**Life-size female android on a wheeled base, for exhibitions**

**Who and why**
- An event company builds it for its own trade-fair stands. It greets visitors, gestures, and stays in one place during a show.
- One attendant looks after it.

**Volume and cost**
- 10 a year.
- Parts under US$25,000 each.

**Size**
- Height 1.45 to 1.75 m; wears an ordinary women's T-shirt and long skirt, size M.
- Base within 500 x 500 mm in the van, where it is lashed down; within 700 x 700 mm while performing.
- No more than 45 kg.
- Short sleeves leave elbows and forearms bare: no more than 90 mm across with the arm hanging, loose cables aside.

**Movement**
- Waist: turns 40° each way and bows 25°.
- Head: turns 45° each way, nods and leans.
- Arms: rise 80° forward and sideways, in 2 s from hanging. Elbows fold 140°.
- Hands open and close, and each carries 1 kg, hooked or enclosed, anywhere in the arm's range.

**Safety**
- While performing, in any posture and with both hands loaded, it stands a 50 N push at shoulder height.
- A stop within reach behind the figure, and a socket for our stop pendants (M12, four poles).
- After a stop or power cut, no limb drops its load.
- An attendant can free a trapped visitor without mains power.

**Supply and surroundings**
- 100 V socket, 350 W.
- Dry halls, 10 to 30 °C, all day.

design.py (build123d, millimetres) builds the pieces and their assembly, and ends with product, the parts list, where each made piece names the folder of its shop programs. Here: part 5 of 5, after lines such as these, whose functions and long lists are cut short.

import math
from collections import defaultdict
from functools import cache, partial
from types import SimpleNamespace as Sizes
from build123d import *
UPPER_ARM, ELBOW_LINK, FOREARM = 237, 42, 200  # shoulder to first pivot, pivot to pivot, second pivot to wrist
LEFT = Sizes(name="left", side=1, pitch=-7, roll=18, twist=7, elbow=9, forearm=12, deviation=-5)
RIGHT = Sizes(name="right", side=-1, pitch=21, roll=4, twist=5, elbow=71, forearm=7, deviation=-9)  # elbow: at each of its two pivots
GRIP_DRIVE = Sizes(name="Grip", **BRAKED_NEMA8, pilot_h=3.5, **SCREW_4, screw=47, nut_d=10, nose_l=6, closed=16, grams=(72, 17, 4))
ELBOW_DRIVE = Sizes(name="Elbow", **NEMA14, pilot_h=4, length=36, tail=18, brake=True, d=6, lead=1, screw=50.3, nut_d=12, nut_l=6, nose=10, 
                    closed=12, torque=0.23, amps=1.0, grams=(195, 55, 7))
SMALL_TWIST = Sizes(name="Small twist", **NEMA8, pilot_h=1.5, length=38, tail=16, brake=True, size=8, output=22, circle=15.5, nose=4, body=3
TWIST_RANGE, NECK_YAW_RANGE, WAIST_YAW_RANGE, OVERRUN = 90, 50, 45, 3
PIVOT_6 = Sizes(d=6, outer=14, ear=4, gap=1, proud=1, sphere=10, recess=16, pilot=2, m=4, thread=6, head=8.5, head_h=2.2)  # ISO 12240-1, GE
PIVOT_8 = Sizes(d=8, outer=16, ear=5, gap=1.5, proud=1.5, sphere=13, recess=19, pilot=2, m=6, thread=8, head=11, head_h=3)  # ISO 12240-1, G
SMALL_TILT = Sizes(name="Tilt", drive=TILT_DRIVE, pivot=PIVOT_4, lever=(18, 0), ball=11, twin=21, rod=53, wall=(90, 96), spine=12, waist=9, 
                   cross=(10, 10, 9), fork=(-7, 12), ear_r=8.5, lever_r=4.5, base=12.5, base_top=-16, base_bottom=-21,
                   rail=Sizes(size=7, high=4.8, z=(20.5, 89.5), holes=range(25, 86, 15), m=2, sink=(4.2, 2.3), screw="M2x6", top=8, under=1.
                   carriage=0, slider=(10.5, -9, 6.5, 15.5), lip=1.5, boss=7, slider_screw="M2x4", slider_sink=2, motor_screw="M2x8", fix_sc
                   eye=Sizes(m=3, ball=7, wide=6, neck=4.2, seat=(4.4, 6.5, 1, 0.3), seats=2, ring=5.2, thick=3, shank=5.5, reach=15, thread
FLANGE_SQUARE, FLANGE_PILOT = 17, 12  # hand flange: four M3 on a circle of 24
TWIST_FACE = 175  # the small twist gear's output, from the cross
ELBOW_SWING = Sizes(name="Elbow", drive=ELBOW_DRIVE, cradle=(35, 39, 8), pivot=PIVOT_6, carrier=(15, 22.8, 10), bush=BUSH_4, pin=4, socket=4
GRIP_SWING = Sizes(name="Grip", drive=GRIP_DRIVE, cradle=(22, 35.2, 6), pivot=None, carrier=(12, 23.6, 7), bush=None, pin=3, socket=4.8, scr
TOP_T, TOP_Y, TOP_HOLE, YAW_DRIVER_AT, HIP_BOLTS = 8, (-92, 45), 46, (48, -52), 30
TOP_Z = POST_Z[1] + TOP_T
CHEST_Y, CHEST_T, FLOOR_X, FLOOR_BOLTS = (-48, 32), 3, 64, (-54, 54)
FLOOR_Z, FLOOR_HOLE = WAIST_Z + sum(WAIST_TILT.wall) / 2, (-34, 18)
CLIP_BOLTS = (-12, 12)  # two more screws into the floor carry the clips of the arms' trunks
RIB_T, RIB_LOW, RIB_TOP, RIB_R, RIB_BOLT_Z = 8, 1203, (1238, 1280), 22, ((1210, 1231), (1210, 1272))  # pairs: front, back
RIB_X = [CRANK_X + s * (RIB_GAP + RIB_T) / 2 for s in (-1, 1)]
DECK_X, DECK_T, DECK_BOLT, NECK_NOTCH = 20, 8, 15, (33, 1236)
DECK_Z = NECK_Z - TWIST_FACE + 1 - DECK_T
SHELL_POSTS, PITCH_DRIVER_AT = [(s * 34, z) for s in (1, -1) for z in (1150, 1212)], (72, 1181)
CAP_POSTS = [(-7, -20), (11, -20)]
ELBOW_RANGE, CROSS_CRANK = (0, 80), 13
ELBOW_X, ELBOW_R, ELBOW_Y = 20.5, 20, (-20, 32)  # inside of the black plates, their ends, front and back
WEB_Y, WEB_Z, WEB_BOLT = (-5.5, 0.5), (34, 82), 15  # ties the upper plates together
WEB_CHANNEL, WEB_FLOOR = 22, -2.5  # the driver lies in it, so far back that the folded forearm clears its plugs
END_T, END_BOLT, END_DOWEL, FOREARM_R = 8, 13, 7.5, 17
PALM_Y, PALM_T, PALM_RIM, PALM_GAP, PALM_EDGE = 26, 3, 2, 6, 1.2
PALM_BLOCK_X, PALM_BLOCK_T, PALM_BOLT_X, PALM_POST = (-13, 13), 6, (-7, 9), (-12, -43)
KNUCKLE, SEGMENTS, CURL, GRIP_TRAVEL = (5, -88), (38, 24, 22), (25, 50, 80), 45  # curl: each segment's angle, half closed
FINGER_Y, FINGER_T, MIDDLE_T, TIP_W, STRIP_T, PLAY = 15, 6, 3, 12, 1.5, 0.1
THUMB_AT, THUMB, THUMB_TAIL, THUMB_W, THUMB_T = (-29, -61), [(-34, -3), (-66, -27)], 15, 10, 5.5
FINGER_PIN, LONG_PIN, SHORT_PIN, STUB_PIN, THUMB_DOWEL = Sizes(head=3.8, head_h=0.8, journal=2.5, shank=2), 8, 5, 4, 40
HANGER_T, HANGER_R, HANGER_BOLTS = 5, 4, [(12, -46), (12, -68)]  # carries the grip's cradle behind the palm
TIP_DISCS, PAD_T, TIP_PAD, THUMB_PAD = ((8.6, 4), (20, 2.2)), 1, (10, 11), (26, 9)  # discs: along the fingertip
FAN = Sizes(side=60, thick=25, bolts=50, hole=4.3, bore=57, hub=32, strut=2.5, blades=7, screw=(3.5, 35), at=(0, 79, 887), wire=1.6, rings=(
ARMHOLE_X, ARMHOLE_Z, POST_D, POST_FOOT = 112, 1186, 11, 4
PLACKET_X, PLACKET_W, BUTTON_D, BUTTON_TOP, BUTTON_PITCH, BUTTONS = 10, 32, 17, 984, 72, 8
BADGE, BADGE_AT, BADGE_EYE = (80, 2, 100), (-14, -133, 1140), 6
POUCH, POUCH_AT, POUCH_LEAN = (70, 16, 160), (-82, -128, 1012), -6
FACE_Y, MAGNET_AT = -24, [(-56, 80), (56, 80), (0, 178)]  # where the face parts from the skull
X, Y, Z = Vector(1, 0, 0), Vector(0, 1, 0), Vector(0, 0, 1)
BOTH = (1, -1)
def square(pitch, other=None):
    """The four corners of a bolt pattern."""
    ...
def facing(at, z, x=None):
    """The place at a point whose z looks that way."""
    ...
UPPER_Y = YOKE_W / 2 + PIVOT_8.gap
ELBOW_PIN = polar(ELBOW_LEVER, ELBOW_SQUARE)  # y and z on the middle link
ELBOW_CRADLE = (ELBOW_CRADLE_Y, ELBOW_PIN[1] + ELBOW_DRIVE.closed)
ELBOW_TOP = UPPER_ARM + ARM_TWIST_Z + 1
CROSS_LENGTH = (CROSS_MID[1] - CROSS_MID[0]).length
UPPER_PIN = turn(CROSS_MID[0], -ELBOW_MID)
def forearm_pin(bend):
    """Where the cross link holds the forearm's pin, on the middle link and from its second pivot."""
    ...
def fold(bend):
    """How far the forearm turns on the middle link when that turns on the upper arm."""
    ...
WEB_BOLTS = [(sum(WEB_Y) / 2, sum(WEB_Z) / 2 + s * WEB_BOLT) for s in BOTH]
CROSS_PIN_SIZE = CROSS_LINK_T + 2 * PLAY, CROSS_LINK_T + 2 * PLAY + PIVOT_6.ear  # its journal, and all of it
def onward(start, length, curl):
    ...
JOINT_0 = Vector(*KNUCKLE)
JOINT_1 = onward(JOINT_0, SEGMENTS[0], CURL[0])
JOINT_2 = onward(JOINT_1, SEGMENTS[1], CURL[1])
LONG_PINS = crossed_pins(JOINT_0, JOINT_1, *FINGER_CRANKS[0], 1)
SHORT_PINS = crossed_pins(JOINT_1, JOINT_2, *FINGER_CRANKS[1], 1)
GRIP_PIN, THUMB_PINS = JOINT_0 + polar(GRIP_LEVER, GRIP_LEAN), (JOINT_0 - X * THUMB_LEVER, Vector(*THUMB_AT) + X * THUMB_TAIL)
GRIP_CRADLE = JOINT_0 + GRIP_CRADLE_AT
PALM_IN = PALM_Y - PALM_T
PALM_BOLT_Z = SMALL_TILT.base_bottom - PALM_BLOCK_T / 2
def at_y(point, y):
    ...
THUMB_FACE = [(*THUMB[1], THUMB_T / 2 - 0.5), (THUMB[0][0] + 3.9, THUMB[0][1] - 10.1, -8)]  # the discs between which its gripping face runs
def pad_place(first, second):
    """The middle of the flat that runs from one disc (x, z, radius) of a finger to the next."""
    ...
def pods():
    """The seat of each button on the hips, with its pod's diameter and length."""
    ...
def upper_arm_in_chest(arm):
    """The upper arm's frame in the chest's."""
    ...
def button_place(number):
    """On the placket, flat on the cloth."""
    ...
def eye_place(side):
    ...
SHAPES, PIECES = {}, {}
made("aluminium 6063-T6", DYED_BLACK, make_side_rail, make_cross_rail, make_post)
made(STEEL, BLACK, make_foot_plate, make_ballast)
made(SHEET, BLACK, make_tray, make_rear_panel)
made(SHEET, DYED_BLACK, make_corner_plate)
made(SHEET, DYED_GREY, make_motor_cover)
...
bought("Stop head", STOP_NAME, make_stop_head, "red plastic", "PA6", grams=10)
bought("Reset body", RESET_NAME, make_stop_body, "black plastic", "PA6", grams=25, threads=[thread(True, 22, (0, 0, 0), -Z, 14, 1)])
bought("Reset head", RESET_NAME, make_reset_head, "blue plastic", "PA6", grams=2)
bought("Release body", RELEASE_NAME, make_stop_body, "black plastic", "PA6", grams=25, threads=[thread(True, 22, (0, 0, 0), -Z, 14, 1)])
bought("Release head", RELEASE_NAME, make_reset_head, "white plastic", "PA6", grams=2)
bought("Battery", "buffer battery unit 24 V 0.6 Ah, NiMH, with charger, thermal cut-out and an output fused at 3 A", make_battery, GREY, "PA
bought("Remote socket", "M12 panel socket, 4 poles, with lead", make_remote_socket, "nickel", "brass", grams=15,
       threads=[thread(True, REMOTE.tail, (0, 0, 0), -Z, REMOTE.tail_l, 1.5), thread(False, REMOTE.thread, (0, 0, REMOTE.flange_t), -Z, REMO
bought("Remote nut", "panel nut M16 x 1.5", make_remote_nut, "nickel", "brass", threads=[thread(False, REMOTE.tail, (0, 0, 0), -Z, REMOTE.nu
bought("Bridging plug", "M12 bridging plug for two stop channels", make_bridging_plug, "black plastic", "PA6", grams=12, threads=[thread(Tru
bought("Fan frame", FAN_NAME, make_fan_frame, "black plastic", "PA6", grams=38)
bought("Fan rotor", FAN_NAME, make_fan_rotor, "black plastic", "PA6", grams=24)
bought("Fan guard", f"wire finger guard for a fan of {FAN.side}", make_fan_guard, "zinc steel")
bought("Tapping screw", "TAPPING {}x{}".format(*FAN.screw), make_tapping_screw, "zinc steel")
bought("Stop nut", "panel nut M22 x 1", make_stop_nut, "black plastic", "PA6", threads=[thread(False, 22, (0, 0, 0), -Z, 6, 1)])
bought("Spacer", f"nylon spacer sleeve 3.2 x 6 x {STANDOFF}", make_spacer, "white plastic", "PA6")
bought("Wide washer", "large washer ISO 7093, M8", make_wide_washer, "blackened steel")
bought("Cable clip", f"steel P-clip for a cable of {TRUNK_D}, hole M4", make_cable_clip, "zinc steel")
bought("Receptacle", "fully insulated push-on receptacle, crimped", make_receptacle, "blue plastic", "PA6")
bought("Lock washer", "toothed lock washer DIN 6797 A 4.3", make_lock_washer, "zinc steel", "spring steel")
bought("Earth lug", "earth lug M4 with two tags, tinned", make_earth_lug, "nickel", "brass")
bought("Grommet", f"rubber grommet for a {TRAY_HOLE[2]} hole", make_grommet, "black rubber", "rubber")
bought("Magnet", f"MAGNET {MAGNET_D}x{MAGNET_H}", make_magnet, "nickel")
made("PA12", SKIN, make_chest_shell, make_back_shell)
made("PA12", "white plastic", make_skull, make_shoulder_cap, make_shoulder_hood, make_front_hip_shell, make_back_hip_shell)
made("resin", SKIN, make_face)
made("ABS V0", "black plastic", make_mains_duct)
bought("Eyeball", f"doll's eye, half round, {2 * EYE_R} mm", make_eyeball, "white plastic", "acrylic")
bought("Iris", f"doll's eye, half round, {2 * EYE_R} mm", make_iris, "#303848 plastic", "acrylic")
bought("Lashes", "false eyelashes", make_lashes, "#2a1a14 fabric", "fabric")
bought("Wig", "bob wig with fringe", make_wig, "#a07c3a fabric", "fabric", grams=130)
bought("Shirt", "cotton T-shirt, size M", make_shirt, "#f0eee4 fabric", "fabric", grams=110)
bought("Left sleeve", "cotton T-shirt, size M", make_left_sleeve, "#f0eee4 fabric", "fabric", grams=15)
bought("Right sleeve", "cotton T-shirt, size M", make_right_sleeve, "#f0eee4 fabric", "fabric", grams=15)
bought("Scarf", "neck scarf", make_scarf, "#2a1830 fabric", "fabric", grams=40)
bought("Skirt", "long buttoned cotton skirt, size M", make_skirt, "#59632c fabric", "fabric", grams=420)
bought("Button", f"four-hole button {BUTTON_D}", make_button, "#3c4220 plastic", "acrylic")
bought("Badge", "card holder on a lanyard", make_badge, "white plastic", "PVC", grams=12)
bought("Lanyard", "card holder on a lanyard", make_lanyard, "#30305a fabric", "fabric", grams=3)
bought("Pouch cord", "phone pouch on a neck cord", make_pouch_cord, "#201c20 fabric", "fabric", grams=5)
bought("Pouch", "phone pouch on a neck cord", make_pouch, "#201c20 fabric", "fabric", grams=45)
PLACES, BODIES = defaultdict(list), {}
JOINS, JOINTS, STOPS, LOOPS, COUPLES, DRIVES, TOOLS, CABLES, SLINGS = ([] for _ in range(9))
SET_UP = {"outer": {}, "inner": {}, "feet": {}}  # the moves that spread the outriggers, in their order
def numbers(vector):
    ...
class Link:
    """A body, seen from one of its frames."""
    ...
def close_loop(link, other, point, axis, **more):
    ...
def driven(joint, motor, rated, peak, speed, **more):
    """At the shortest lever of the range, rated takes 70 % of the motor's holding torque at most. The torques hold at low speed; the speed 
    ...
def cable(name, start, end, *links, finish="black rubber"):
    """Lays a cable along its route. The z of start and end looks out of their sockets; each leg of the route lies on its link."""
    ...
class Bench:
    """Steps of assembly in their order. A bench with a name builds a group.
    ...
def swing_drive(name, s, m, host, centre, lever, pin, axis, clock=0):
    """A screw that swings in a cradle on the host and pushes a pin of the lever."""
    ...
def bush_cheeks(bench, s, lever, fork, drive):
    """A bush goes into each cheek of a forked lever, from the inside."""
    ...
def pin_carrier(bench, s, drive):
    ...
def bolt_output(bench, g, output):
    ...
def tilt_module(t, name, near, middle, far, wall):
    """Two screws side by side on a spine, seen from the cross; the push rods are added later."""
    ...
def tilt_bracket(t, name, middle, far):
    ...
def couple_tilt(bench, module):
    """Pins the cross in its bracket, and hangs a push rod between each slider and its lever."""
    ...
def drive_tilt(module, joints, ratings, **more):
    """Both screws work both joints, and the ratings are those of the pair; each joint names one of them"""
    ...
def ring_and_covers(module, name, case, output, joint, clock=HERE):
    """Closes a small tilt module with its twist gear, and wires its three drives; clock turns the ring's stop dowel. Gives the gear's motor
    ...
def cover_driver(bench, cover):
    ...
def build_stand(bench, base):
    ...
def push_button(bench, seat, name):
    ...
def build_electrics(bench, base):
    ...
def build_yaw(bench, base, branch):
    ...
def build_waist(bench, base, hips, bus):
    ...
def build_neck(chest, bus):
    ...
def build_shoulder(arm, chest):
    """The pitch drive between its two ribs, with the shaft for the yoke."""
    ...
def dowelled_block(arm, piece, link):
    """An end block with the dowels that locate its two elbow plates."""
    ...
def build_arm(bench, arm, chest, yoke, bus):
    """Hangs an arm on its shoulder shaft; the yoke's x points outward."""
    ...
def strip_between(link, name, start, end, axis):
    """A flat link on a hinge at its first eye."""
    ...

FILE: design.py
def build_elbow(bench, arm, upper, on_arm, bus):
    s, p, name, outside = ELBOW_SWING, PIVOT_6, f"{arm.name} elbow", ELBOW_X + PIVOT_6.ear
    link = upper.hinge(name, -X, arm.elbow, ELBOW_RANGE)
    lower = (link * Pos(0, 0, -ELBOW_LINK)).hinge(f"{name} fold", -X) * Rot(-fold(arm.elbow), 0, 0)
    drive = swing_drive(name, s, ELBOW_DRIVE, upper, (0, *ELBOW_CRADLE), link, (0, *ELBOW_PIN), X, clock=180)
    driven(link, drive.motor, 12, 15, 30, brake=True)  # at the first pivot, where the motor holds 26 straight and 22 folded; the forearm turns twice as far
    middle = Bench(f"{name} link")
    fork = middle.fit(link.put("Elbow link"))
    bush_cheeks(middle, s, link, fork, drive)
    middle.fit(drive.bench, drive.swing.way(Z), 60)
    pin_carrier(middle, s, drive)
    web = Bench(f"{name} web", upper.put("Elbow web"))
    board = web.driver(upper, (0, WEB_FLOOR, sum(WEB_Z) / 2), -Y, -Z)
    forearm, near, plug = build_forearm(arm, lower * Pos(0, 0, -FOREARM))
    low_pin, journal = forearm_pin(0), CROSS_PIN_SIZE[0]
    pivots = ((upper, link, (0, 0)), (upper, drive.swing, ELBOW_CRADLE), (lower, link, (0, 0)))
    for k in (-1, 1):
        x, side = k * (ELBOW_X - journal / 2), Bench(f"{name} plates {k:+}")
        tie = strip_between(upper, f"{name} cross link {k:+}", (x, UPPER_PIN.X, UPPER_PIN.Y), lower.at((x, low_pin.X, low_pin.Y)), X)
        close_loop(tie, lower, X * CROSS_LENGTH, Z)
        side.fit(tie.put("Cross link"))
        for host, piece, pin in ((upper, "Upper elbow plate", UPPER_PIN), (lower, "Lower elbow plate", low_pin)):
            plate = side.fit(host.put(piece, Pos(k * (outside - p.ear / 2), 0, 0)), host.way(X * k))
            side.press(host, "Cross pin", (k * (ELBOW_X - journal), pin.X, pin.Y), X * -k, plate)  # greased
            for ear, turning, end in pivots:
                if ear is host:
                    side.bearing(p, host, plate, turning, (k * outside, *end), X * k)
        bench.fit(side, upper.way(X * k))
        bench.screw(upper, "M3x10", [(k * outside, y, ELBOW_TOP - END_T / 2) for y in (END_BOLT, -END_BOLT)], X * k, "Button screw")
        if k < 0:
            for group in (web, middle, forearm):
                bench.fit(group, upper.way(X), 60)
        bench.screw(upper, "M3x10", [(k * outside, y, z) for y, z in WEB_BOLTS], X * k, "Button screw")
        bench.screw(lower, "M3x10", [(k * outside, y, TWIST_FACE - 1 - FOREARM + END_T / 2) for y in (END_BOLT, -END_BOLT)], X * k, "Button screw")
        for ear, turning, end in pivots:
            bench.pivot(p, ear, turning, (k * outside, *end), X * k)
    cable("elbow feed", bus, board.outer, on_arm, upper.handed(arm.side))
    cable("elbow lead", drive.socket, board.motor, upper.handed(arm.side))
    cable(f"{arm.name} forearm feed", board.inner, plug, upper, link, lower, near)


def build_forearm(arm, lower):
    """Seen from the wrist; the forearm's x points to the back of the hand."""
    t, outward = SMALL_TILT, Rot(0, 0, 90 - 90 * arm.side)
    near = lower.hinge(f"{arm.name} forearm twist", Z, arm.forearm, (-TWIST_RANGE, TWIST_RANGE)) * outward
    middle = near.hinge(f"{arm.name} wrist deviation", X, arm.deviation, (-20, 20))
    far = middle.hinge(f"{arm.name} wrist flexion", Y, 0, (-45, 45))
    module = tilt_module(t, f"{arm.name} wrist", near, middle, far, "Motor wall")
    face = Pos(0, 0, TWIST_FACE) * Rot(180, 0, 0)
    motor, board = ring_and_covers(module, near.name, near * face, lower * face, near, outward)
    outer = near * Rot(0, 0, 180)
    grip = cover_driver(module.bench, outer)
    cable("cover to spine", grip.outer, module.sides[0].board.inner, outer)
    bench, hand = module.bench, tilt_bracket(t, f"{arm.name} wrist", middle, far)
    cable("grip lead", grip.motor, build_hand(hand, arm, far), near, far)
    bench.fit(hand, far.way(-Z), 30)
    couple_tilt(bench, module)
    bench.fit(dowelled_block(arm, "Forearm block", lower * Pos(0, 0, TWIST_FACE)), lower.way(Z))
    bolt_output(bench, SMALL_TWIST, lower * face)
    driven(near, motor, 1.5, 2.1, 120, brake=True)  # the brake holds 0.02 at the motor, 2 at the joint
    drive_tilt(module, (far, middle), ((1.5, 3.9, 90), (1.5, 4, 90)), brake=True)
    return bench, near, board.inner


def build_finger(name, palm, knuckle, s):
    """Three segments in a stack along y, with the two links that curl them."""
    out, face = Y * s, FINGER_Y + FINGER_T / 2
    over, under = face + MIDDLE_T + 2 * PLAY, FINGER_Y - FINGER_T / 2 - PLAY  # where the long link and the short link begin
    middle = (knuckle * Pos(at_y(JOINT_1, 0))).hinge(f"{name} middle", Y).beside(palm)
    tip = (middle * Pos(at_y(JOINT_2, 0))).hinge(f"{name} tip", Y).beside(palm)
    bench = Bench(name)
    base = bench.fit(knuckle.put("Finger base", Pos(at_y(JOINT_0, s * FINGER_Y))))
    bone = bench.fit(middle.put("Finger middle", Pos(at_y(JOINT_1, s * (face + PLAY + MIDDLE_T / 2)))), palm.way(out))
    end = bench.fit(tip.put("Fingertip", Pos(at_y(JOINT_2, s * FINGER_Y))), palm.way(-out))
    pad = tip * Pos(0, s * FINGER_Y, 0) * pad_place(*[(*tuple(onward(JOINT_2, along, CURL[2]))[:2], r) for along, r in TIP_DISCS])
    JOINS.append([bench.fit(pad.put("Fingertip pad"), pad.way(Z), 5), end, "glue"])
    for link, point, into in ((knuckle, JOINT_1, base), (tip, JOINT_2, end)):
        bench.press(link, f"Finger pin {LONG_PIN}", at_y(point, s * over), out, into)
    for kind, pins, y, ends, way in (("Short", SHORT_PINS, under, ((knuckle, base), (tip, end)), -out), ("Long", LONG_PINS, over + PLAY, ((palm, None), (middle, bone)), out)):
        eyes = [at_y(point, s * y) + way * STRIP_T / 2 for point in pins]
        tie = strip_between(ends[0][0], f"{name} {kind.lower()} link", eyes[0], palm.at(eyes[1]), Y)
        close_loop(tie, ends[1][0], X * (eyes[1] - eyes[0]).length, Z)
        bench.fit(tie.put(f"{kind} finger link"), palm.way(way))
        for (link, into), eye in zip(ends, eyes):
            if into:
                bench.press(link, f"Finger pin {STUB_PIN if into == bone else SHORT_PIN}", eye + way * (STRIP_T / 2 + PLAY), way, into)
    return bench, base


def build_hand(bench, arm, palm):
    """Two fingers and a thumb on one screw. Gives its motor's socket."""
    s, name, seat, face = GRIP_SWING, f"{arm.name} grip", SMALL_TILT.base_bottom, FINGER_Y + FINGER_T / 2
    knuckle = (palm * Pos(at_y(JOINT_0, 0))).hinge(name, Y, 0, (-GRIP_TRAVEL, GRIP_TRAVEL)).beside(palm)
    thumb = (palm * Pos(at_y(Vector(*THUMB_AT), 0))).hinge(f"{arm.name} thumb", Y)
    drive = swing_drive(name, s, GRIP_DRIVE, palm, at_y(GRIP_CRADLE, 0), knuckle, at_y(GRIP_PIN, 0), Y, clock=-90)
    driven(knuckle, drive.motor, 1.6, 2.3, 90, brake=True)  # half closed, the longer lever gives 2.4 steadily: 29 N at the middle segments, 15 N at the tips, whose pads then hold 24 N
    TOOLS.append({"on": bench.fit(palm.put("Palm block", Pos(0, 0, seat)), palm.way(-Z)), "at": numbers(palm.at((-20, 0, -110))), "payload_kg": 1})
    bench.screw(palm, "M3x8", [(x, y, seat - PALM_BLOCK_T + 3) for x, y in square(FLANGE_SQUARE)], -Z)

    fingers = {k: build_finger(f"{arm.name} finger {hand}", palm, knuckle, k) for k, hand in zip(BOTH, "ab")}
    grip, base = Bench(name, fingers[-1][0]), fingers[-1][1]
    shaft = grip.fit(knuckle.put("Hand axle", facing(at_y(JOINT_0, 0), Y)), palm.way(Y), 20)
    JOINS.append([shaft, base, "press"])
    grip.pin(knuckle, s.pin, THUMB_DOWEL, at_y(THUMB_PINS[0], THUMB_DOWEL / 2), Y, base, "Dowel")  # the shells keep it in
    y = THUMB_W / 2 + PLAY + STRIP_T / 2
    tie = strip_between(knuckle, f"{arm.name} thumb link", at_y(THUMB_PINS[0], y), palm.at(at_y(THUMB_PINS[1], y)), Y)
    close_loop(tie, thumb, X * (THUMB_PINS[1] - THUMB_PINS[0]).length, Z)
    digit = Bench(thumb.name)
    white = digit.fit(thumb.put("Thumb"))
    JOINS.append([digit.fit(thumb.put("Thumb axle", facing((0, 0, 0), Y)), palm.way(-Y), 35), white, "press"])
    pad = thumb * pad_place(*THUMB_FACE)
    JOINS.append([digit.fit(pad.put("Thumb pad"), pad.way(Z), 5), white, "glue"])
    digit.fit(tie.put("Thumb link"), palm.way(Y))
    digit.press(thumb, f"Finger pin {SHORT_PIN}", (THUMB_TAIL, y + STRIP_T / 2 + PLAY, 0), Y, white)
    grip.fit(digit, palm.way(Y), 50)
    grip.fit(drive.bench, palm.way(X), 40)
    grip.fit(fingers[1][0], palm.way(Y), 20)
    for k in BOTH:
        grip.pin(knuckle, s.pin, 10, at_y(GRIP_PIN, k * face), Y * k, fingers[k][1])
    JOINS.append([shaft, fingers[1][1], "press"])
    for k, hand in ((-1, "b"), (1, "a")):
        half = Bench(f"{arm.name} palm {hand}")
        hanger = half.fit(palm.put("Grip hanger", Pos(0, k * (PALM_IN - HANGER_T / 2), 0)))
        half.pin(palm, s.pin, 10, at_y(GRIP_CRADLE, k * (PALM_IN + 0.4)), Y * k, hanger)
        shell = half.fit(palm.put(f"Palm shell {hand}"), palm.way(Y * k), 30)
        half.screw(palm, "M2.5x8", [(x, k * PALM_Y, z) for x, z in HANGER_BOLTS], Y * k, "Button screw")
        bench.fit(half, palm.way(Y * k), 30)
        bench.screw(palm, "M2.5x8", [(x, k * PALM_Y, PALM_BOLT_Z) for x in PALM_BOLT_X], Y * k, "Button screw")
        if k < 0:
            bench.fit(grip, palm.way(Y), 60)
        bench.pin(palm, FINGER_PIN.journal, 6, at_y(LONG_PINS[0], k * PALM_Y), Y * k, shell, "Dowel")
    bench.screw(palm, "M3x30", [(PALM_POST[0], PALM_Y - 3, PALM_POST[1])], Y)
    return drive.socket


# ================================================================ the whole robot
def build_chest(bench, base, hips, chest, bus, branches):
    def plate_screws(back, spots):
        bench.screw(chest, "M4x10", [(x, CHEST_Y[back] + (CHEST_T if back else -CHEST_T), z) for x, z in spots], Y if back else -Y, "Button screw")

    ribs = lambda back, side: [(side * x, z) for x in RIB_X for z in RIB_BOLT_Z[back]]
    floor, deck = [(x, FLOOR_Z) for x in FLOOR_BOLTS], [(s * DECK_BOLT, DECK_Z + DECK_T / 2) for s in BOTH]
    bench.fit(chest.put("Back plate", Pos(0, CHEST_Y[1], 0)), chest.way(Y))
    plate_screws(True, floor)
    for x in CLIP_BOLTS:
        bench.clip(chest, (x, CHEST_Y[1] + CHEST_T, FLOOR_Z), Vector(-x, 0).normalized(), "M4x12")
    yokes = []
    for arm in (LEFT, RIGHT):
        shoulder, yoke, socket = build_shoulder(arm, chest)
        bench.fit(shoulder, chest.way(-Y), 100)
        plate_screws(True, ribs(True, arm.side))
        board = bench.driver(chest, (arm.side * PITCH_DRIVER_AT[0], CHEST_Y[1] + CHEST_T, PITCH_DRIVER_AT[1]), Y, Z)
        cable("arm trunk", branches[1 + arm.side], board.outer, *[link.handed(arm.side) for link in (base, hips, chest)])
        cable("pitch lead", socket, board.motor, chest.handed(arm.side))
        yokes.append((arm, chest, yoke, board.inner))
    neck, head = build_neck(chest, bus)
    bench.fit(neck, Z, 100)
    plate_screws(True, deck)
    bench.fit(chest.put("Front plate", Pos(0, CHEST_Y[0] - CHEST_T, 0)), chest.way(-Y))
    plate_screws(False, floor + deck + ribs(False, 1) + ribs(False, -1))
    shells = [chest.put("Chest shell"), chest.put("Back shell")]
    for back, way, half in ((False, -Y, shells[0]), (True, Y, shells[1])):
        bench.fit(half, chest.way(way), 100)
        bench.screw(chest, "M3x8", [(x, CHEST_Y[back] + way.Y * (CHEST_T + POST_FOOT), z) for x, z in SHELL_POSTS], way, deep=60)
    for shoulder in yokes:
        build_arm(bench, *shoulder)
    return head, shells


def build_head(bench, head):
    skull = bench.fit(head.put("Skull"), head.way(Z))
    bench.screw(head, "M3x10", [(x, y, 5 - SMALL_TILT.base_bottom) for x, y in square(FLANGE_SQUARE)], Z)
    mask = Bench("face")
    face = mask.fit(head.put("Face"))
    for side in BOTH:
        eye = head * eye_place(side)
        JOINS.append([mask.fit([eye.put("Eyeball"), eye.put("Iris")], eye.way(Y), 18)[0], face, "glue"])
        JOINS.append([mask.fit(eye.put("Lashes"), eye.way(-Y), 10), face, "glue"])
    for x, z in MAGNET_AT:
        pair = [where.fit(head.put("Magnet", facing((x, FACE_Y, z), way)), head.way(-way), 5) for where, way in ((bench, Y), (mask, -Y))]
        JOINS.extend([[pair[0], skull, "glue"], [pair[1], face, "glue"], [*pair, "magnet"]])
    bench.fit(mask, head.way(-Y), 40)
    return skull


def hang_fan(bench, base, plug):
    """Its struts are on the side that it blows to, against the collar."""
    f, fan = FAN, base * Pos(FAN.at) * Pos(0, 0, -FAN.thick)
    bench.fit([fan.put("Fan frame"), fan.hinge("fan", Z).put("Fan rotor")], -Z)
    bench.fit(fan.put("Fan guard", Pos(0, 0, -f.wire)), -Z)
    bench.fit([fan.put("Tapping screw", facing((x, y, -f.wire), -Z)) for x, y in square(f.bolts)], -Z, f.screw[1] + 1)
    cable("fan lead", plug, fan * facing((0, -f.side / 2, f.thick - f.strut), -Y), base)


def dress(bench, base, chest, head, shells, fan_plug):
    hips = [base.put("Front hip shell"), base.put("Back hip shell")]
    with_stop = Bench("back hip shell", hips[1])
    for name, (seat, *_) in pods().items():
        push_button(with_stop, base * seat, name)
    hang_fan(with_stop, base, fan_plug)
    for back, way, half in ((False, -Y, hips[0]), (True, Y, with_stop)):
        bench.fit(half, way, 100)
        bench.screw(base, "M3x10", [(s * HIP_BOLTS, TOP_Y[back] + way.Y * POST_FOOT, TOP_Z - TOP_T / 2) for s in BOTH], way)
    skull, caps = build_head(bench, head), []
    arms = [Link(f"{arm.name} shoulder roll", chest.frame * upper_arm_in_chest(arm)) for arm in (LEFT, RIGHT)]
    for arm, upper in zip((LEFT, RIGHT), arms):
        outward = upper * Rot(0, 0, 90 - 90 * arm.side)
        caps.append(bench.fit(outward.put("Shoulder cap"), outward.way(X), 70))
        for k in BOTH:
            bench.screw(outward, "M3x8", [(x, k * (UPPER_Y + PIVOT_8.ear + POST_FOOT), z) for x, z in CAP_POSTS], Y * k, deep=18)
    skirt = bench.fit(base.put("Skirt"), in_place="opened")
    for number in range(BUTTONS):
        place = base * button_place(number)
        JOINS.append([bench.fit(place.put("Button"), place.way(Z), 6), skirt, "sew"])
    shirt = bench.fit(chest.put("Shirt"), in_place="opened")
    JOINS.extend([*[[skirt, shell, "rests"] for shell in hips], *[[shirt, shell, "rests"] for shell in shells + hips]])  # buttoned and tucked in
    SLINGS.append([shirt, chest.name, base.name])
    for arm, upper, cap in zip((LEFT, RIGHT), arms, caps):
        cloth = bench.fit(upper.put(f"{arm.name.title()} sleeve"), in_place="opened")
        JOINS.extend([[cloth, shirt, "sew"], [cloth, cap, "rests"]])
        SLINGS.append([cloth, chest.name, upper.name])
    for loop, holder, place in (("Lanyard", "Badge", Pos(BADGE_AT)), ("Pouch cord", "Pouch", Pos(POUCH_AT) * Rot(0, POUCH_LEAN, 0))):
        JOINS.append([bench.fit(chest.put(loop), in_place="tied"), shells[1], "tie"])  # a closed loop that only hangs round the neck
        bench.fit(chest.put(holder, place), chest.way(-Y))
    JOINS.append([bench.fit(chest.put("Scarf"), in_place="tied"), shirt, "rests"])  # knotted round the neck
    JOINS.append([bench.fit(head.put("Wig"), in_place="opened"), skull, "rests"])  # its elastic cap grips the skull


def build_robot():
    line, base = Bench(), Link("stand")
    build_stand(line, base)
    branches = build_electrics(line, base)
    hips, bus = build_yaw(line, base, branches[1])
    chest, bus = build_waist(line, base, hips, bus)
    head, shells = build_chest(line, base, hips, chest, bus, branches)
    dress(line, base, chest, head, shells, branches[3])
    return line.steps


def gesture(seconds, angles):
    return {"move": {drive["joint"]: angles.get(drive["joint"], 0) for drive in DRIVES}, "seconds": seconds}

def copies(piece):
    shape = SHAPES[piece]()
    return [shape.moved(place) for place in PLACES[piece]]


if __name__ == "__main__":
    order = build_robot()
    assembly = Compound(children=[
        *copies("Side rail"),  # Side rail
        *copies("Cross rail"),  # Cross rail
        *copies("Post"),  # Post
        *copies("Foot plate"),  # Foot plate
        *copies("Ballast"),  # Ballast
        *copies("Tray"),  # Tray
        *copies("Rear panel"),  # Rear panel
        *copies("Corner plate"),  # Corner plate
        *copies("Motor cover"),  # Motor cover
        *copies("Castor block"),  # Castor block
        *copies("Outrigger"),  # Outrigger
        *copies("Top plate"),  # Top plate
        *copies("Waist housing"),  # Waist housing
        *copies("Yaw stop"),  # Yaw stop
        *copies("Chest floor"),  # Chest floor
        *copies("Front plate"),  # Front plate
        *copies("Back plate"),  # Back plate
        *copies("Neck deck"),  # Neck deck
        *copies("Rib a"),  # Rib a
        *copies("Rib b"),  # Rib b
        *copies("Crank"),  # Crank
        *copies("Waist spine"),  # Waist spine
        *copies("Waist bracket"),  # Waist bracket
        *copies("Waist slider a"),  # Waist slider a
        *copies("Waist slider b"),  # Waist slider b
        *copies("Shoulder carrier"),  # Shoulder carrier
        *copies("Grip carrier"),  # Grip carrier
        *copies("Thumb"),  # Thumb
        *copies("Cleat"),  # Cleat
        *copies("Shoulder yoke"),  # Shoulder yoke
        *copies("Shoulder plate"),  # Shoulder plate
        *copies("Twist block"),  # Twist block
        *copies("Elbow block"),  # Elbow block
        *copies("Forearm block"),  # Forearm block
        *copies("Upper elbow plate"),  # Upper elbow plate
        *copies("Lower elbow plate"),  # Lower elbow plate
        *copies("Tilt spine"),  # Tilt spine
        *copies("Motor wall"),  # Motor wall
        *copies("Tilt bracket"),  # Tilt bracket
        *copies("Shoulder cradle"),  # Shoulder cradle
        *copies("Elbow cradle"),  # Elbow cradle
        *copies("Grip cradle"),  # Grip cradle
        *copies("Elbow carrier"),  # Elbow carrier
        *copies("Palm block"),  # Palm block
        *copies("Elbow web"),  # Elbow web
        *copies("Grip hanger"),  # Grip hanger
        *copies("Elbow link"),  # Elbow link
        *copies("Twist ring"),  # Twist ring
        *copies("Tilt slider a"),  # Tilt slider a
        *copies("Tilt slider b"),  # Tilt slider b
        *copies("Palm shell a"),  # Palm shell a
        *copies("Palm shell b"),  # Palm shell b
        *copies("Finger base"),  # Finger base
        *copies("Finger middle"),  # Finger middle
        *copies("Fingertip"),  # Fingertip
        *copies("Tilt cross"),  # Tilt cross
        *copies("Waist cross"),  # Waist cross
        *copies("Tilt rod"),  # Tilt rod
        *copies("Waist rod"),  # Waist rod
        *copies("Shoulder shaft"),  # Shoulder shaft
        *copies("Hand axle"),  # Hand axle
        *copies("Thumb axle"),  # Thumb axle
        *copies("Cross pin"),  # Cross pin
        *copies("Finger pin 8"),  # Finger pin 8
        *copies("Finger pin 5"),  # Finger pin 5
        *copies("Finger pin 4"),  # Finger pin 4
        *copies("Tilt ball seat"),  # Tilt ball seat
        *copies("Waist ball seat"),  # Waist ball seat
        *copies("Cross link"),  # Cross link
        *copies("Fingertip pad"),  # Fingertip pad
        *copies("Thumb pad"),  # Thumb pad
        *copies("Long finger link"),  # Long finger link
        *copies("Short finger link"),  # Short finger link
        *copies("Thumb link"),  # Thumb link
        *copies("Cable tube"),  # Cable tube
        *copies("Driver pad"),  # Driver pad
        *copies("Driver board"),  # Driver board
        *copies("Master board"),  # Master board
        *copies("Tilt stator"),  # Tilt stator
        *copies("Tilt rotor"),  # Tilt rotor
        *copies("Tilt thrust bearing"),  # Tilt thrust bearing
        *copies("Tilt nut"),  # Tilt nut
        *copies("Grip stator"),  # Grip stator
        *copies("Grip rotor"),  # Grip rotor
        *copies("Grip thrust bearing"),  # Grip thrust bearing
        *copies("Grip nut"),  # Grip nut
        *copies("Elbow stator"),  # Elbow stator
        *copies("Elbow rotor"),  # Elbow rotor
        *copies("Elbow thrust bearing"),  # Elbow thrust bearing
        *copies("Elbow nut"),  # Elbow nut
        *copies("Roll stator"),  # Roll stator
        *copies("Roll rotor"),  # Roll rotor
        *copies("Roll thrust bearing"),  # Roll thrust bearing
        *copies("Roll nut"),  # Roll nut
        *copies("Pitch stator"),  # Pitch stator
        *copies("Pitch rotor"),  # Pitch rotor
        *copies("Pitch thrust bearing"),  # Pitch thrust bearing
        *copies("Pitch nut"),  # Pitch nut
        *copies("Waist stator"),  # Waist stator
        *copies("Waist rotor"),  # Waist rotor
        *copies("Waist thrust bearing"),  # Waist thrust bearing
        *copies("Waist nut"),  # Waist nut
        *copies("Small twist stator"),  # Small twist stator
        *copies("Small twist rotor"),  # Small twist rotor
        *copies("Small twist housing"),  # Small twist housing
        *copies("Small twist output"),  # Small twist output
        *copies("Arm twist stator"),  # Arm twist stator
        *copies("Arm twist rotor"),  # Arm twist rotor
        *copies("Arm twist housing"),  # Arm twist housing
        *copies("Arm twist output"),  # Arm twist output
        *copies("Outer ring 4"),  # Outer ring 4
        *copies("Inner ring 4"),  # Inner ring 4
        *copies("Pivot screw 4"),  # Pivot screw 4
        *copies("Outer ring 6"),  # Outer ring 6
        *copies("Inner ring 6"),  # Inner ring 6
        *copies("Pivot screw 6"),  # Pivot screw 6
        *copies("Outer ring 8"),  # Outer ring 8
        *copies("Inner ring 8"),  # Inner ring 8
        *copies("Pivot screw 8"),  # Pivot screw 8
        *copies("Tilt rail"),  # Tilt rail
        *copies("Tilt carriage"),  # Tilt carriage
        *copies("Tilt rod eye"),  # Tilt rod eye
        *copies("Tilt rod ball"),  # Tilt rod ball
        *copies("Waist rail"),  # Waist rail
        *copies("Waist carriage"),  # Waist carriage
        *copies("Waist rod eye"),  # Waist rod eye
        *copies("Waist rod ball"),  # Waist rod ball
        *copies("Bush 4"),  # Bush 4
        *copies("Bush 6"),  # Bush 6
        *copies("Yaw stator"),  # Yaw stator
        *copies("Yaw rotor"),  # Yaw rotor
        *copies("Hollow housing"),  # Hollow housing
        *copies("Hollow output"),  # Hollow output
        *copies("Hollow input"),  # Hollow input
        *copies("Gear pulley"),  # Gear pulley
        *copies("Motor pulley"),  # Motor pulley
        *copies("Belt"),  # Belt
        *copies("Set screw"),  # Set screw
        *copies("Shaft outer ring"),  # Shaft outer ring
        *copies("Shaft inner ring"),  # Shaft inner ring
        *copies("Key"),  # Key
        *copies("Circlip"),  # Circlip
        *copies("Castor stem"),  # Castor stem
        *copies("Castor hood"),  # Castor hood
        *copies("Castor wheel"),  # Castor wheel
        *copies("Levelling foot"),  # Levelling foot
        *copies("Clamp bolt"),  # Clamp bolt
        *copies("Lock nut"),  # Lock nut
        *copies("Eye bolt"),  # Eye bolt
        *copies("Slot nut"),  # Slot nut
        *copies("Supply"),  # Supply
        *copies("Computer"),  # Computer
        *copies("Safety relay"),  # Safety relay
        *copies("Inlet"),  # Inlet
        *copies("Stop body"),  # Stop body
        *copies("Stop head"),  # Stop head
        *copies("Reset body"),  # Reset body
        *copies("Reset head"),  # Reset head
        *copies("Release body"),  # Release body
        *copies("Release head"),  # Release head
        *copies("Battery"),  # Battery
        *copies("Remote socket"),  # Remote socket
        *copies("Remote nut"),  # Remote nut
        *copies("Bridging plug"),  # Bridging plug
        *copies("Fan frame"),  # Fan frame
        *copies("Fan rotor"),  # Fan rotor
        *copies("Fan guard"),  # Fan guard
        *copies("Tapping screw"),  # Tapping screw
        *copies("Stop nut"),  # Stop nut
        *copies("Spacer"),  # Spacer
        *copies("Wide washer"),  # Wide washer
        *copies("Cable clip"),  # Cable clip
        *copies("Receptacle"),  # Receptacle
        *copies("Lock washer"),  # Lock washer
        *copies("Earth lug"),  # Earth lug
        *copies("Grommet"),  # Grommet
        *copies("Magnet"),  # Magnet
        *copies("Chest shell"),  # Chest shell
        *copies("Back shell"),  # Back shell
        *copies("Skull"),  # Skull
        *copies("Shoulder cap"),  # Shoulder cap
        *copies("Shoulder hood"),  # Shoulder hood
        *copies("Front hip shell"),  # Front hip shell
        *copies("Back hip shell"),  # Back hip shell
        *copies("Face"),  # Face
        *copies("Mains duct"),  # Mains duct
        *copies("Eyeball"),  # Eyeball
        *copies("Iris"),  # Iris
        *copies("Lashes"),  # Lashes
        *copies("Wig"),  # Wig
        *copies("Shirt"),  # Shirt
        *copies("Left sleeve"),  # Left sleeve
        *copies("Right sleeve"),  # Right sleeve
        *copies("Scarf"),  # Scarf
        *copies("Skirt"),  # Skirt
        *copies("Button"),  # Button
        *copies("Badge"),  # Badge
        *copies("Lanyard"),  # Lanyard
        *copies("Pouch cord"),  # Pouch cord
        *copies("Pouch"),  # Pouch
        *copies("Cap screw M8x45"),  # Cap screw M8x45
        *copies("Cap screw M6x16"),  # Cap screw M6x16
        *copies("Button screw M8x40"),  # Button screw M8x40
        *copies("Cap screw M8x60"),  # Cap screw M8x60
        *copies("Button screw M6x10"),  # Button screw M6x10
        *copies("Button screw M4x8"),  # Button screw M4x8
        *copies("Button screw M4x6"),  # Button screw M4x6
        *copies("Cap screw M3x10"),  # Cap screw M3x10
        *copies("Button screw M6x12"),  # Button screw M6x12
        *copies("Button screw M3x6"),  # Button screw M3x6
        *copies("Cap screw M3x45"),  # Cap screw M3x45
        *copies("Cap screw M3x16"),  # Cap screw M3x16
        *copies("Cap screw M3x12"),  # Cap screw M3x12
        *copies("Cap screw M2x4"),  # Cap screw M2x4
        *copies("Cap screw M8x25"),  # Cap screw M8x25
        *copies("Cap screw M3x14"),  # Cap screw M3x14
        *copies("Cap screw M3x50"),  # Cap screw M3x50
        *copies("Dowel 5x20"),  # Dowel 5x20
        *copies("Cap screw M3x8"),  # Cap screw M3x8
        *copies("Cap screw M6x20"),  # Cap screw M6x20
        *copies("Cap screw M6x25"),  # Cap screw M6x25
        *copies("Button screw M4x10"),  # Button screw M4x10
        *copies("Button screw M4x12"),  # Button screw M4x12
        *copies("Dowel 3x8"),  # Dowel 3x8
        *copies("Pull dowel 6x14"),  # Pull dowel 6x14
        *copies("Dowel 3x12"),  # Dowel 3x12
        *copies("Cap screw M2x6"),  # Cap screw M2x6
        *copies("Cap screw M2x8"),  # Cap screw M2x8
        *copies("Button screw M2.5x6"),  # Button screw M2.5x6
        *copies("Cap screw M4x12"),  # Cap screw M4x12
        *copies("Pull dowel 4x10"),  # Pull dowel 4x10
        *copies("Dowel 3x40"),  # Dowel 3x40
        *copies("Grooved pin 3x10"),  # Grooved pin 3x10
        *copies("Button screw M2.5x8"),  # Button screw M2.5x8
        *copies("Dowel 2.5x6"),  # Dowel 2.5x6
        *copies("Cap screw M3x30"),  # Cap screw M3x30
        *copies("Button screw M3x10"),  # Button screw M3x10
    ])

    product = {
        "name": "Exhibition android on a castor stand",
        "yearly": 10,
        "pieces": PIECES,
        "bodies": BODIES,
        "joins": JOINS,
        # Two pieces that share a pair of dowels are clamped together in the jig, drilled and reamed through both, and marked as mates; the plate's holes are then opened to their sliding size
        "tolerances": {"together": [["Back plate", "Rib a"], ["Back plate", "Rib b"], ["Shoulder plate", "Twist block"], ["Upper elbow plate", "Elbow block"], ["Lower elbow plate", "Forearm block"]]},
        # The ranges of driven joints are the controller's. Beyond them lie the screws' stop collars and the twists' stop dowels, also where two joints share their screws
        # An axis that has lost its count creeps to that stop at low current, and takes its datum where the encoder stands still
        # A wrist or the neck is set upright by eye, and each of its screws in turn feels for its collar; the neck does so with the head off
        # The waist is set upright by eye and bows on both screws together until each has met its collar: one screw alone would lean it past its rod ends' swing
        "joints": JOINTS,
        "stops": STOPS,
        "loops": LOOPS,
        "couples": COUPLES,
        "drives": DRIVES,
        "tools": TOOLS,  # it works with its four castors braked, its outriggers spread and clamped, and their feet on the floor
        "slings": SLINGS,
        # Mains, 100 V 3.5 A: inlet with two-pole switch and fuse; live and neutral on insulated receptacles, in the closed duct, to the supply's terminals
        # Earth: from the inlet to the tray's stud, and from there to the supply and to the rear panel's stud
        # 24 V 25 A from the supply: "supply to relay" (2 x 2.5 mm2) and "relay to master" (3 x 2.5 mm2: cut, uncut and 0 V) bear all that it can give
        # Stop: the button in the small of the back ("stop circuit") and the socket for the attendant's pendant ("remote stop") lie in series in both
        #   channels of the safety relay; the button on the rear panel resets it ("reset"). When it opens, or the mains fail, the brakes of waist tilt,
        #   neck, shoulders, arm and forearm twists, elbows, wrists and grips fall in, and the rated load stays where it is. Waist yaw has none: its axis is upright, and its gear holds
        # Brake release, 24 V from the battery ("battery": charge, 0 V and output), which needs neither mains, relay nor a controller: three buttons beside the stop,
        #   for the body and for each arm ("release", "body release", "right release"). While one is held, the release core of its branch opens that branch's brakes,
        #   1 A at most, and the limb is moved by hand against its screws; the motors stay dead. Let go, the brakes fall in again
        # 24 V uncut, fused at 2 A on the master board: its own logic, the computer (15 W, "computer supply"), the battery's charger (2 W) and the fan in the hips (2 W, "fan lead")
        # 24 V for the drives: three branches, each fused at 3 A, with its own CAN bus and 120 ohms at both ends. The drivers run closed loop and feed
        #   a motor only what its load asks, and the master keeps a branch under 2.5 A
        #   At worst the chest makes 90 W. The fan sends 8 litres of air a second through it, which come 6 K warm from the supply under the skirt and warm by 9 K more
        #   body, 6 drivers: waist yaw, both waist screws, neck yaw, both neck screws
        #   each arm, 8 drivers: shoulder pitch and roll, arm twist, elbow, forearm twist, both wrist screws, grip
        #   each length is plugged at both ends: 24 V and 0 V (AWG 24, 3 A; AWG 22 in the trunks), the CAN pair, the release core and the back-up core (AWG 28)
        # 3.6 V 0.3 mA from the lithium cell on the master board, behind a diode and a resistor: it keeps the encoders' turn counters alive. The master measures it, and asks for a new one in time
        # Each driver is set to its motor's current, 1 A a coil at most, and makes 3.3 V 0.1 A. Its "lead" carries both coils (AWG 26), the encoder
        #   and, where there is one, the brake (24 V, 3 W at most; once open it is held at half voltage): 8 or 10 cores
        # All but the mains wires have several cores, drawn as one sheath
        "cables": CABLES,
        "order": order,
        "show": [
            *[{"move": move, "seconds": 0.4} for move in SET_UP.values()],
            gesture(1.8, {"waist yaw": 48, "neck yaw": 20, "neck roll": -12, "left shoulder pitch": 50, "left arm twist": -15, "left elbow": 24, "left forearm twist": -60, "left wrist flexion": -20, "left grip": -35,
                          "right shoulder pitch": -15, "right elbow": -25, "right grip": 20}),
            gesture(1.2, {"waist yaw": 25, "waist roll": 6, "neck yaw": -10, "left shoulder pitch": 25, "left elbow": 30, "left grip": 20, "left wrist deviation": 15, "right shoulder pitch": 30, "right shoulder roll": 35,
                          "right arm twist": -25, "right elbow": -20, "right forearm twist": 50, "right wrist deviation": 22, "right wrist flexion": -25, "right grip": -35}),
            gesture(1.6, {"waist yaw": 19, "waist pitch": 11, "neck yaw": 13, "neck pitch": 12, "neck roll": -5, "left shoulder pitch": 30, "left shoulder roll": -6, "left elbow": 15,
                          "right shoulder pitch": 5, "right shoulder roll": 8, "right elbow": -45}),
            gesture(1.6, {}),
        ],
        "spec": {"grams": 35000, "volts": 100, "watts": 350},  # mass and power are estimates
    }
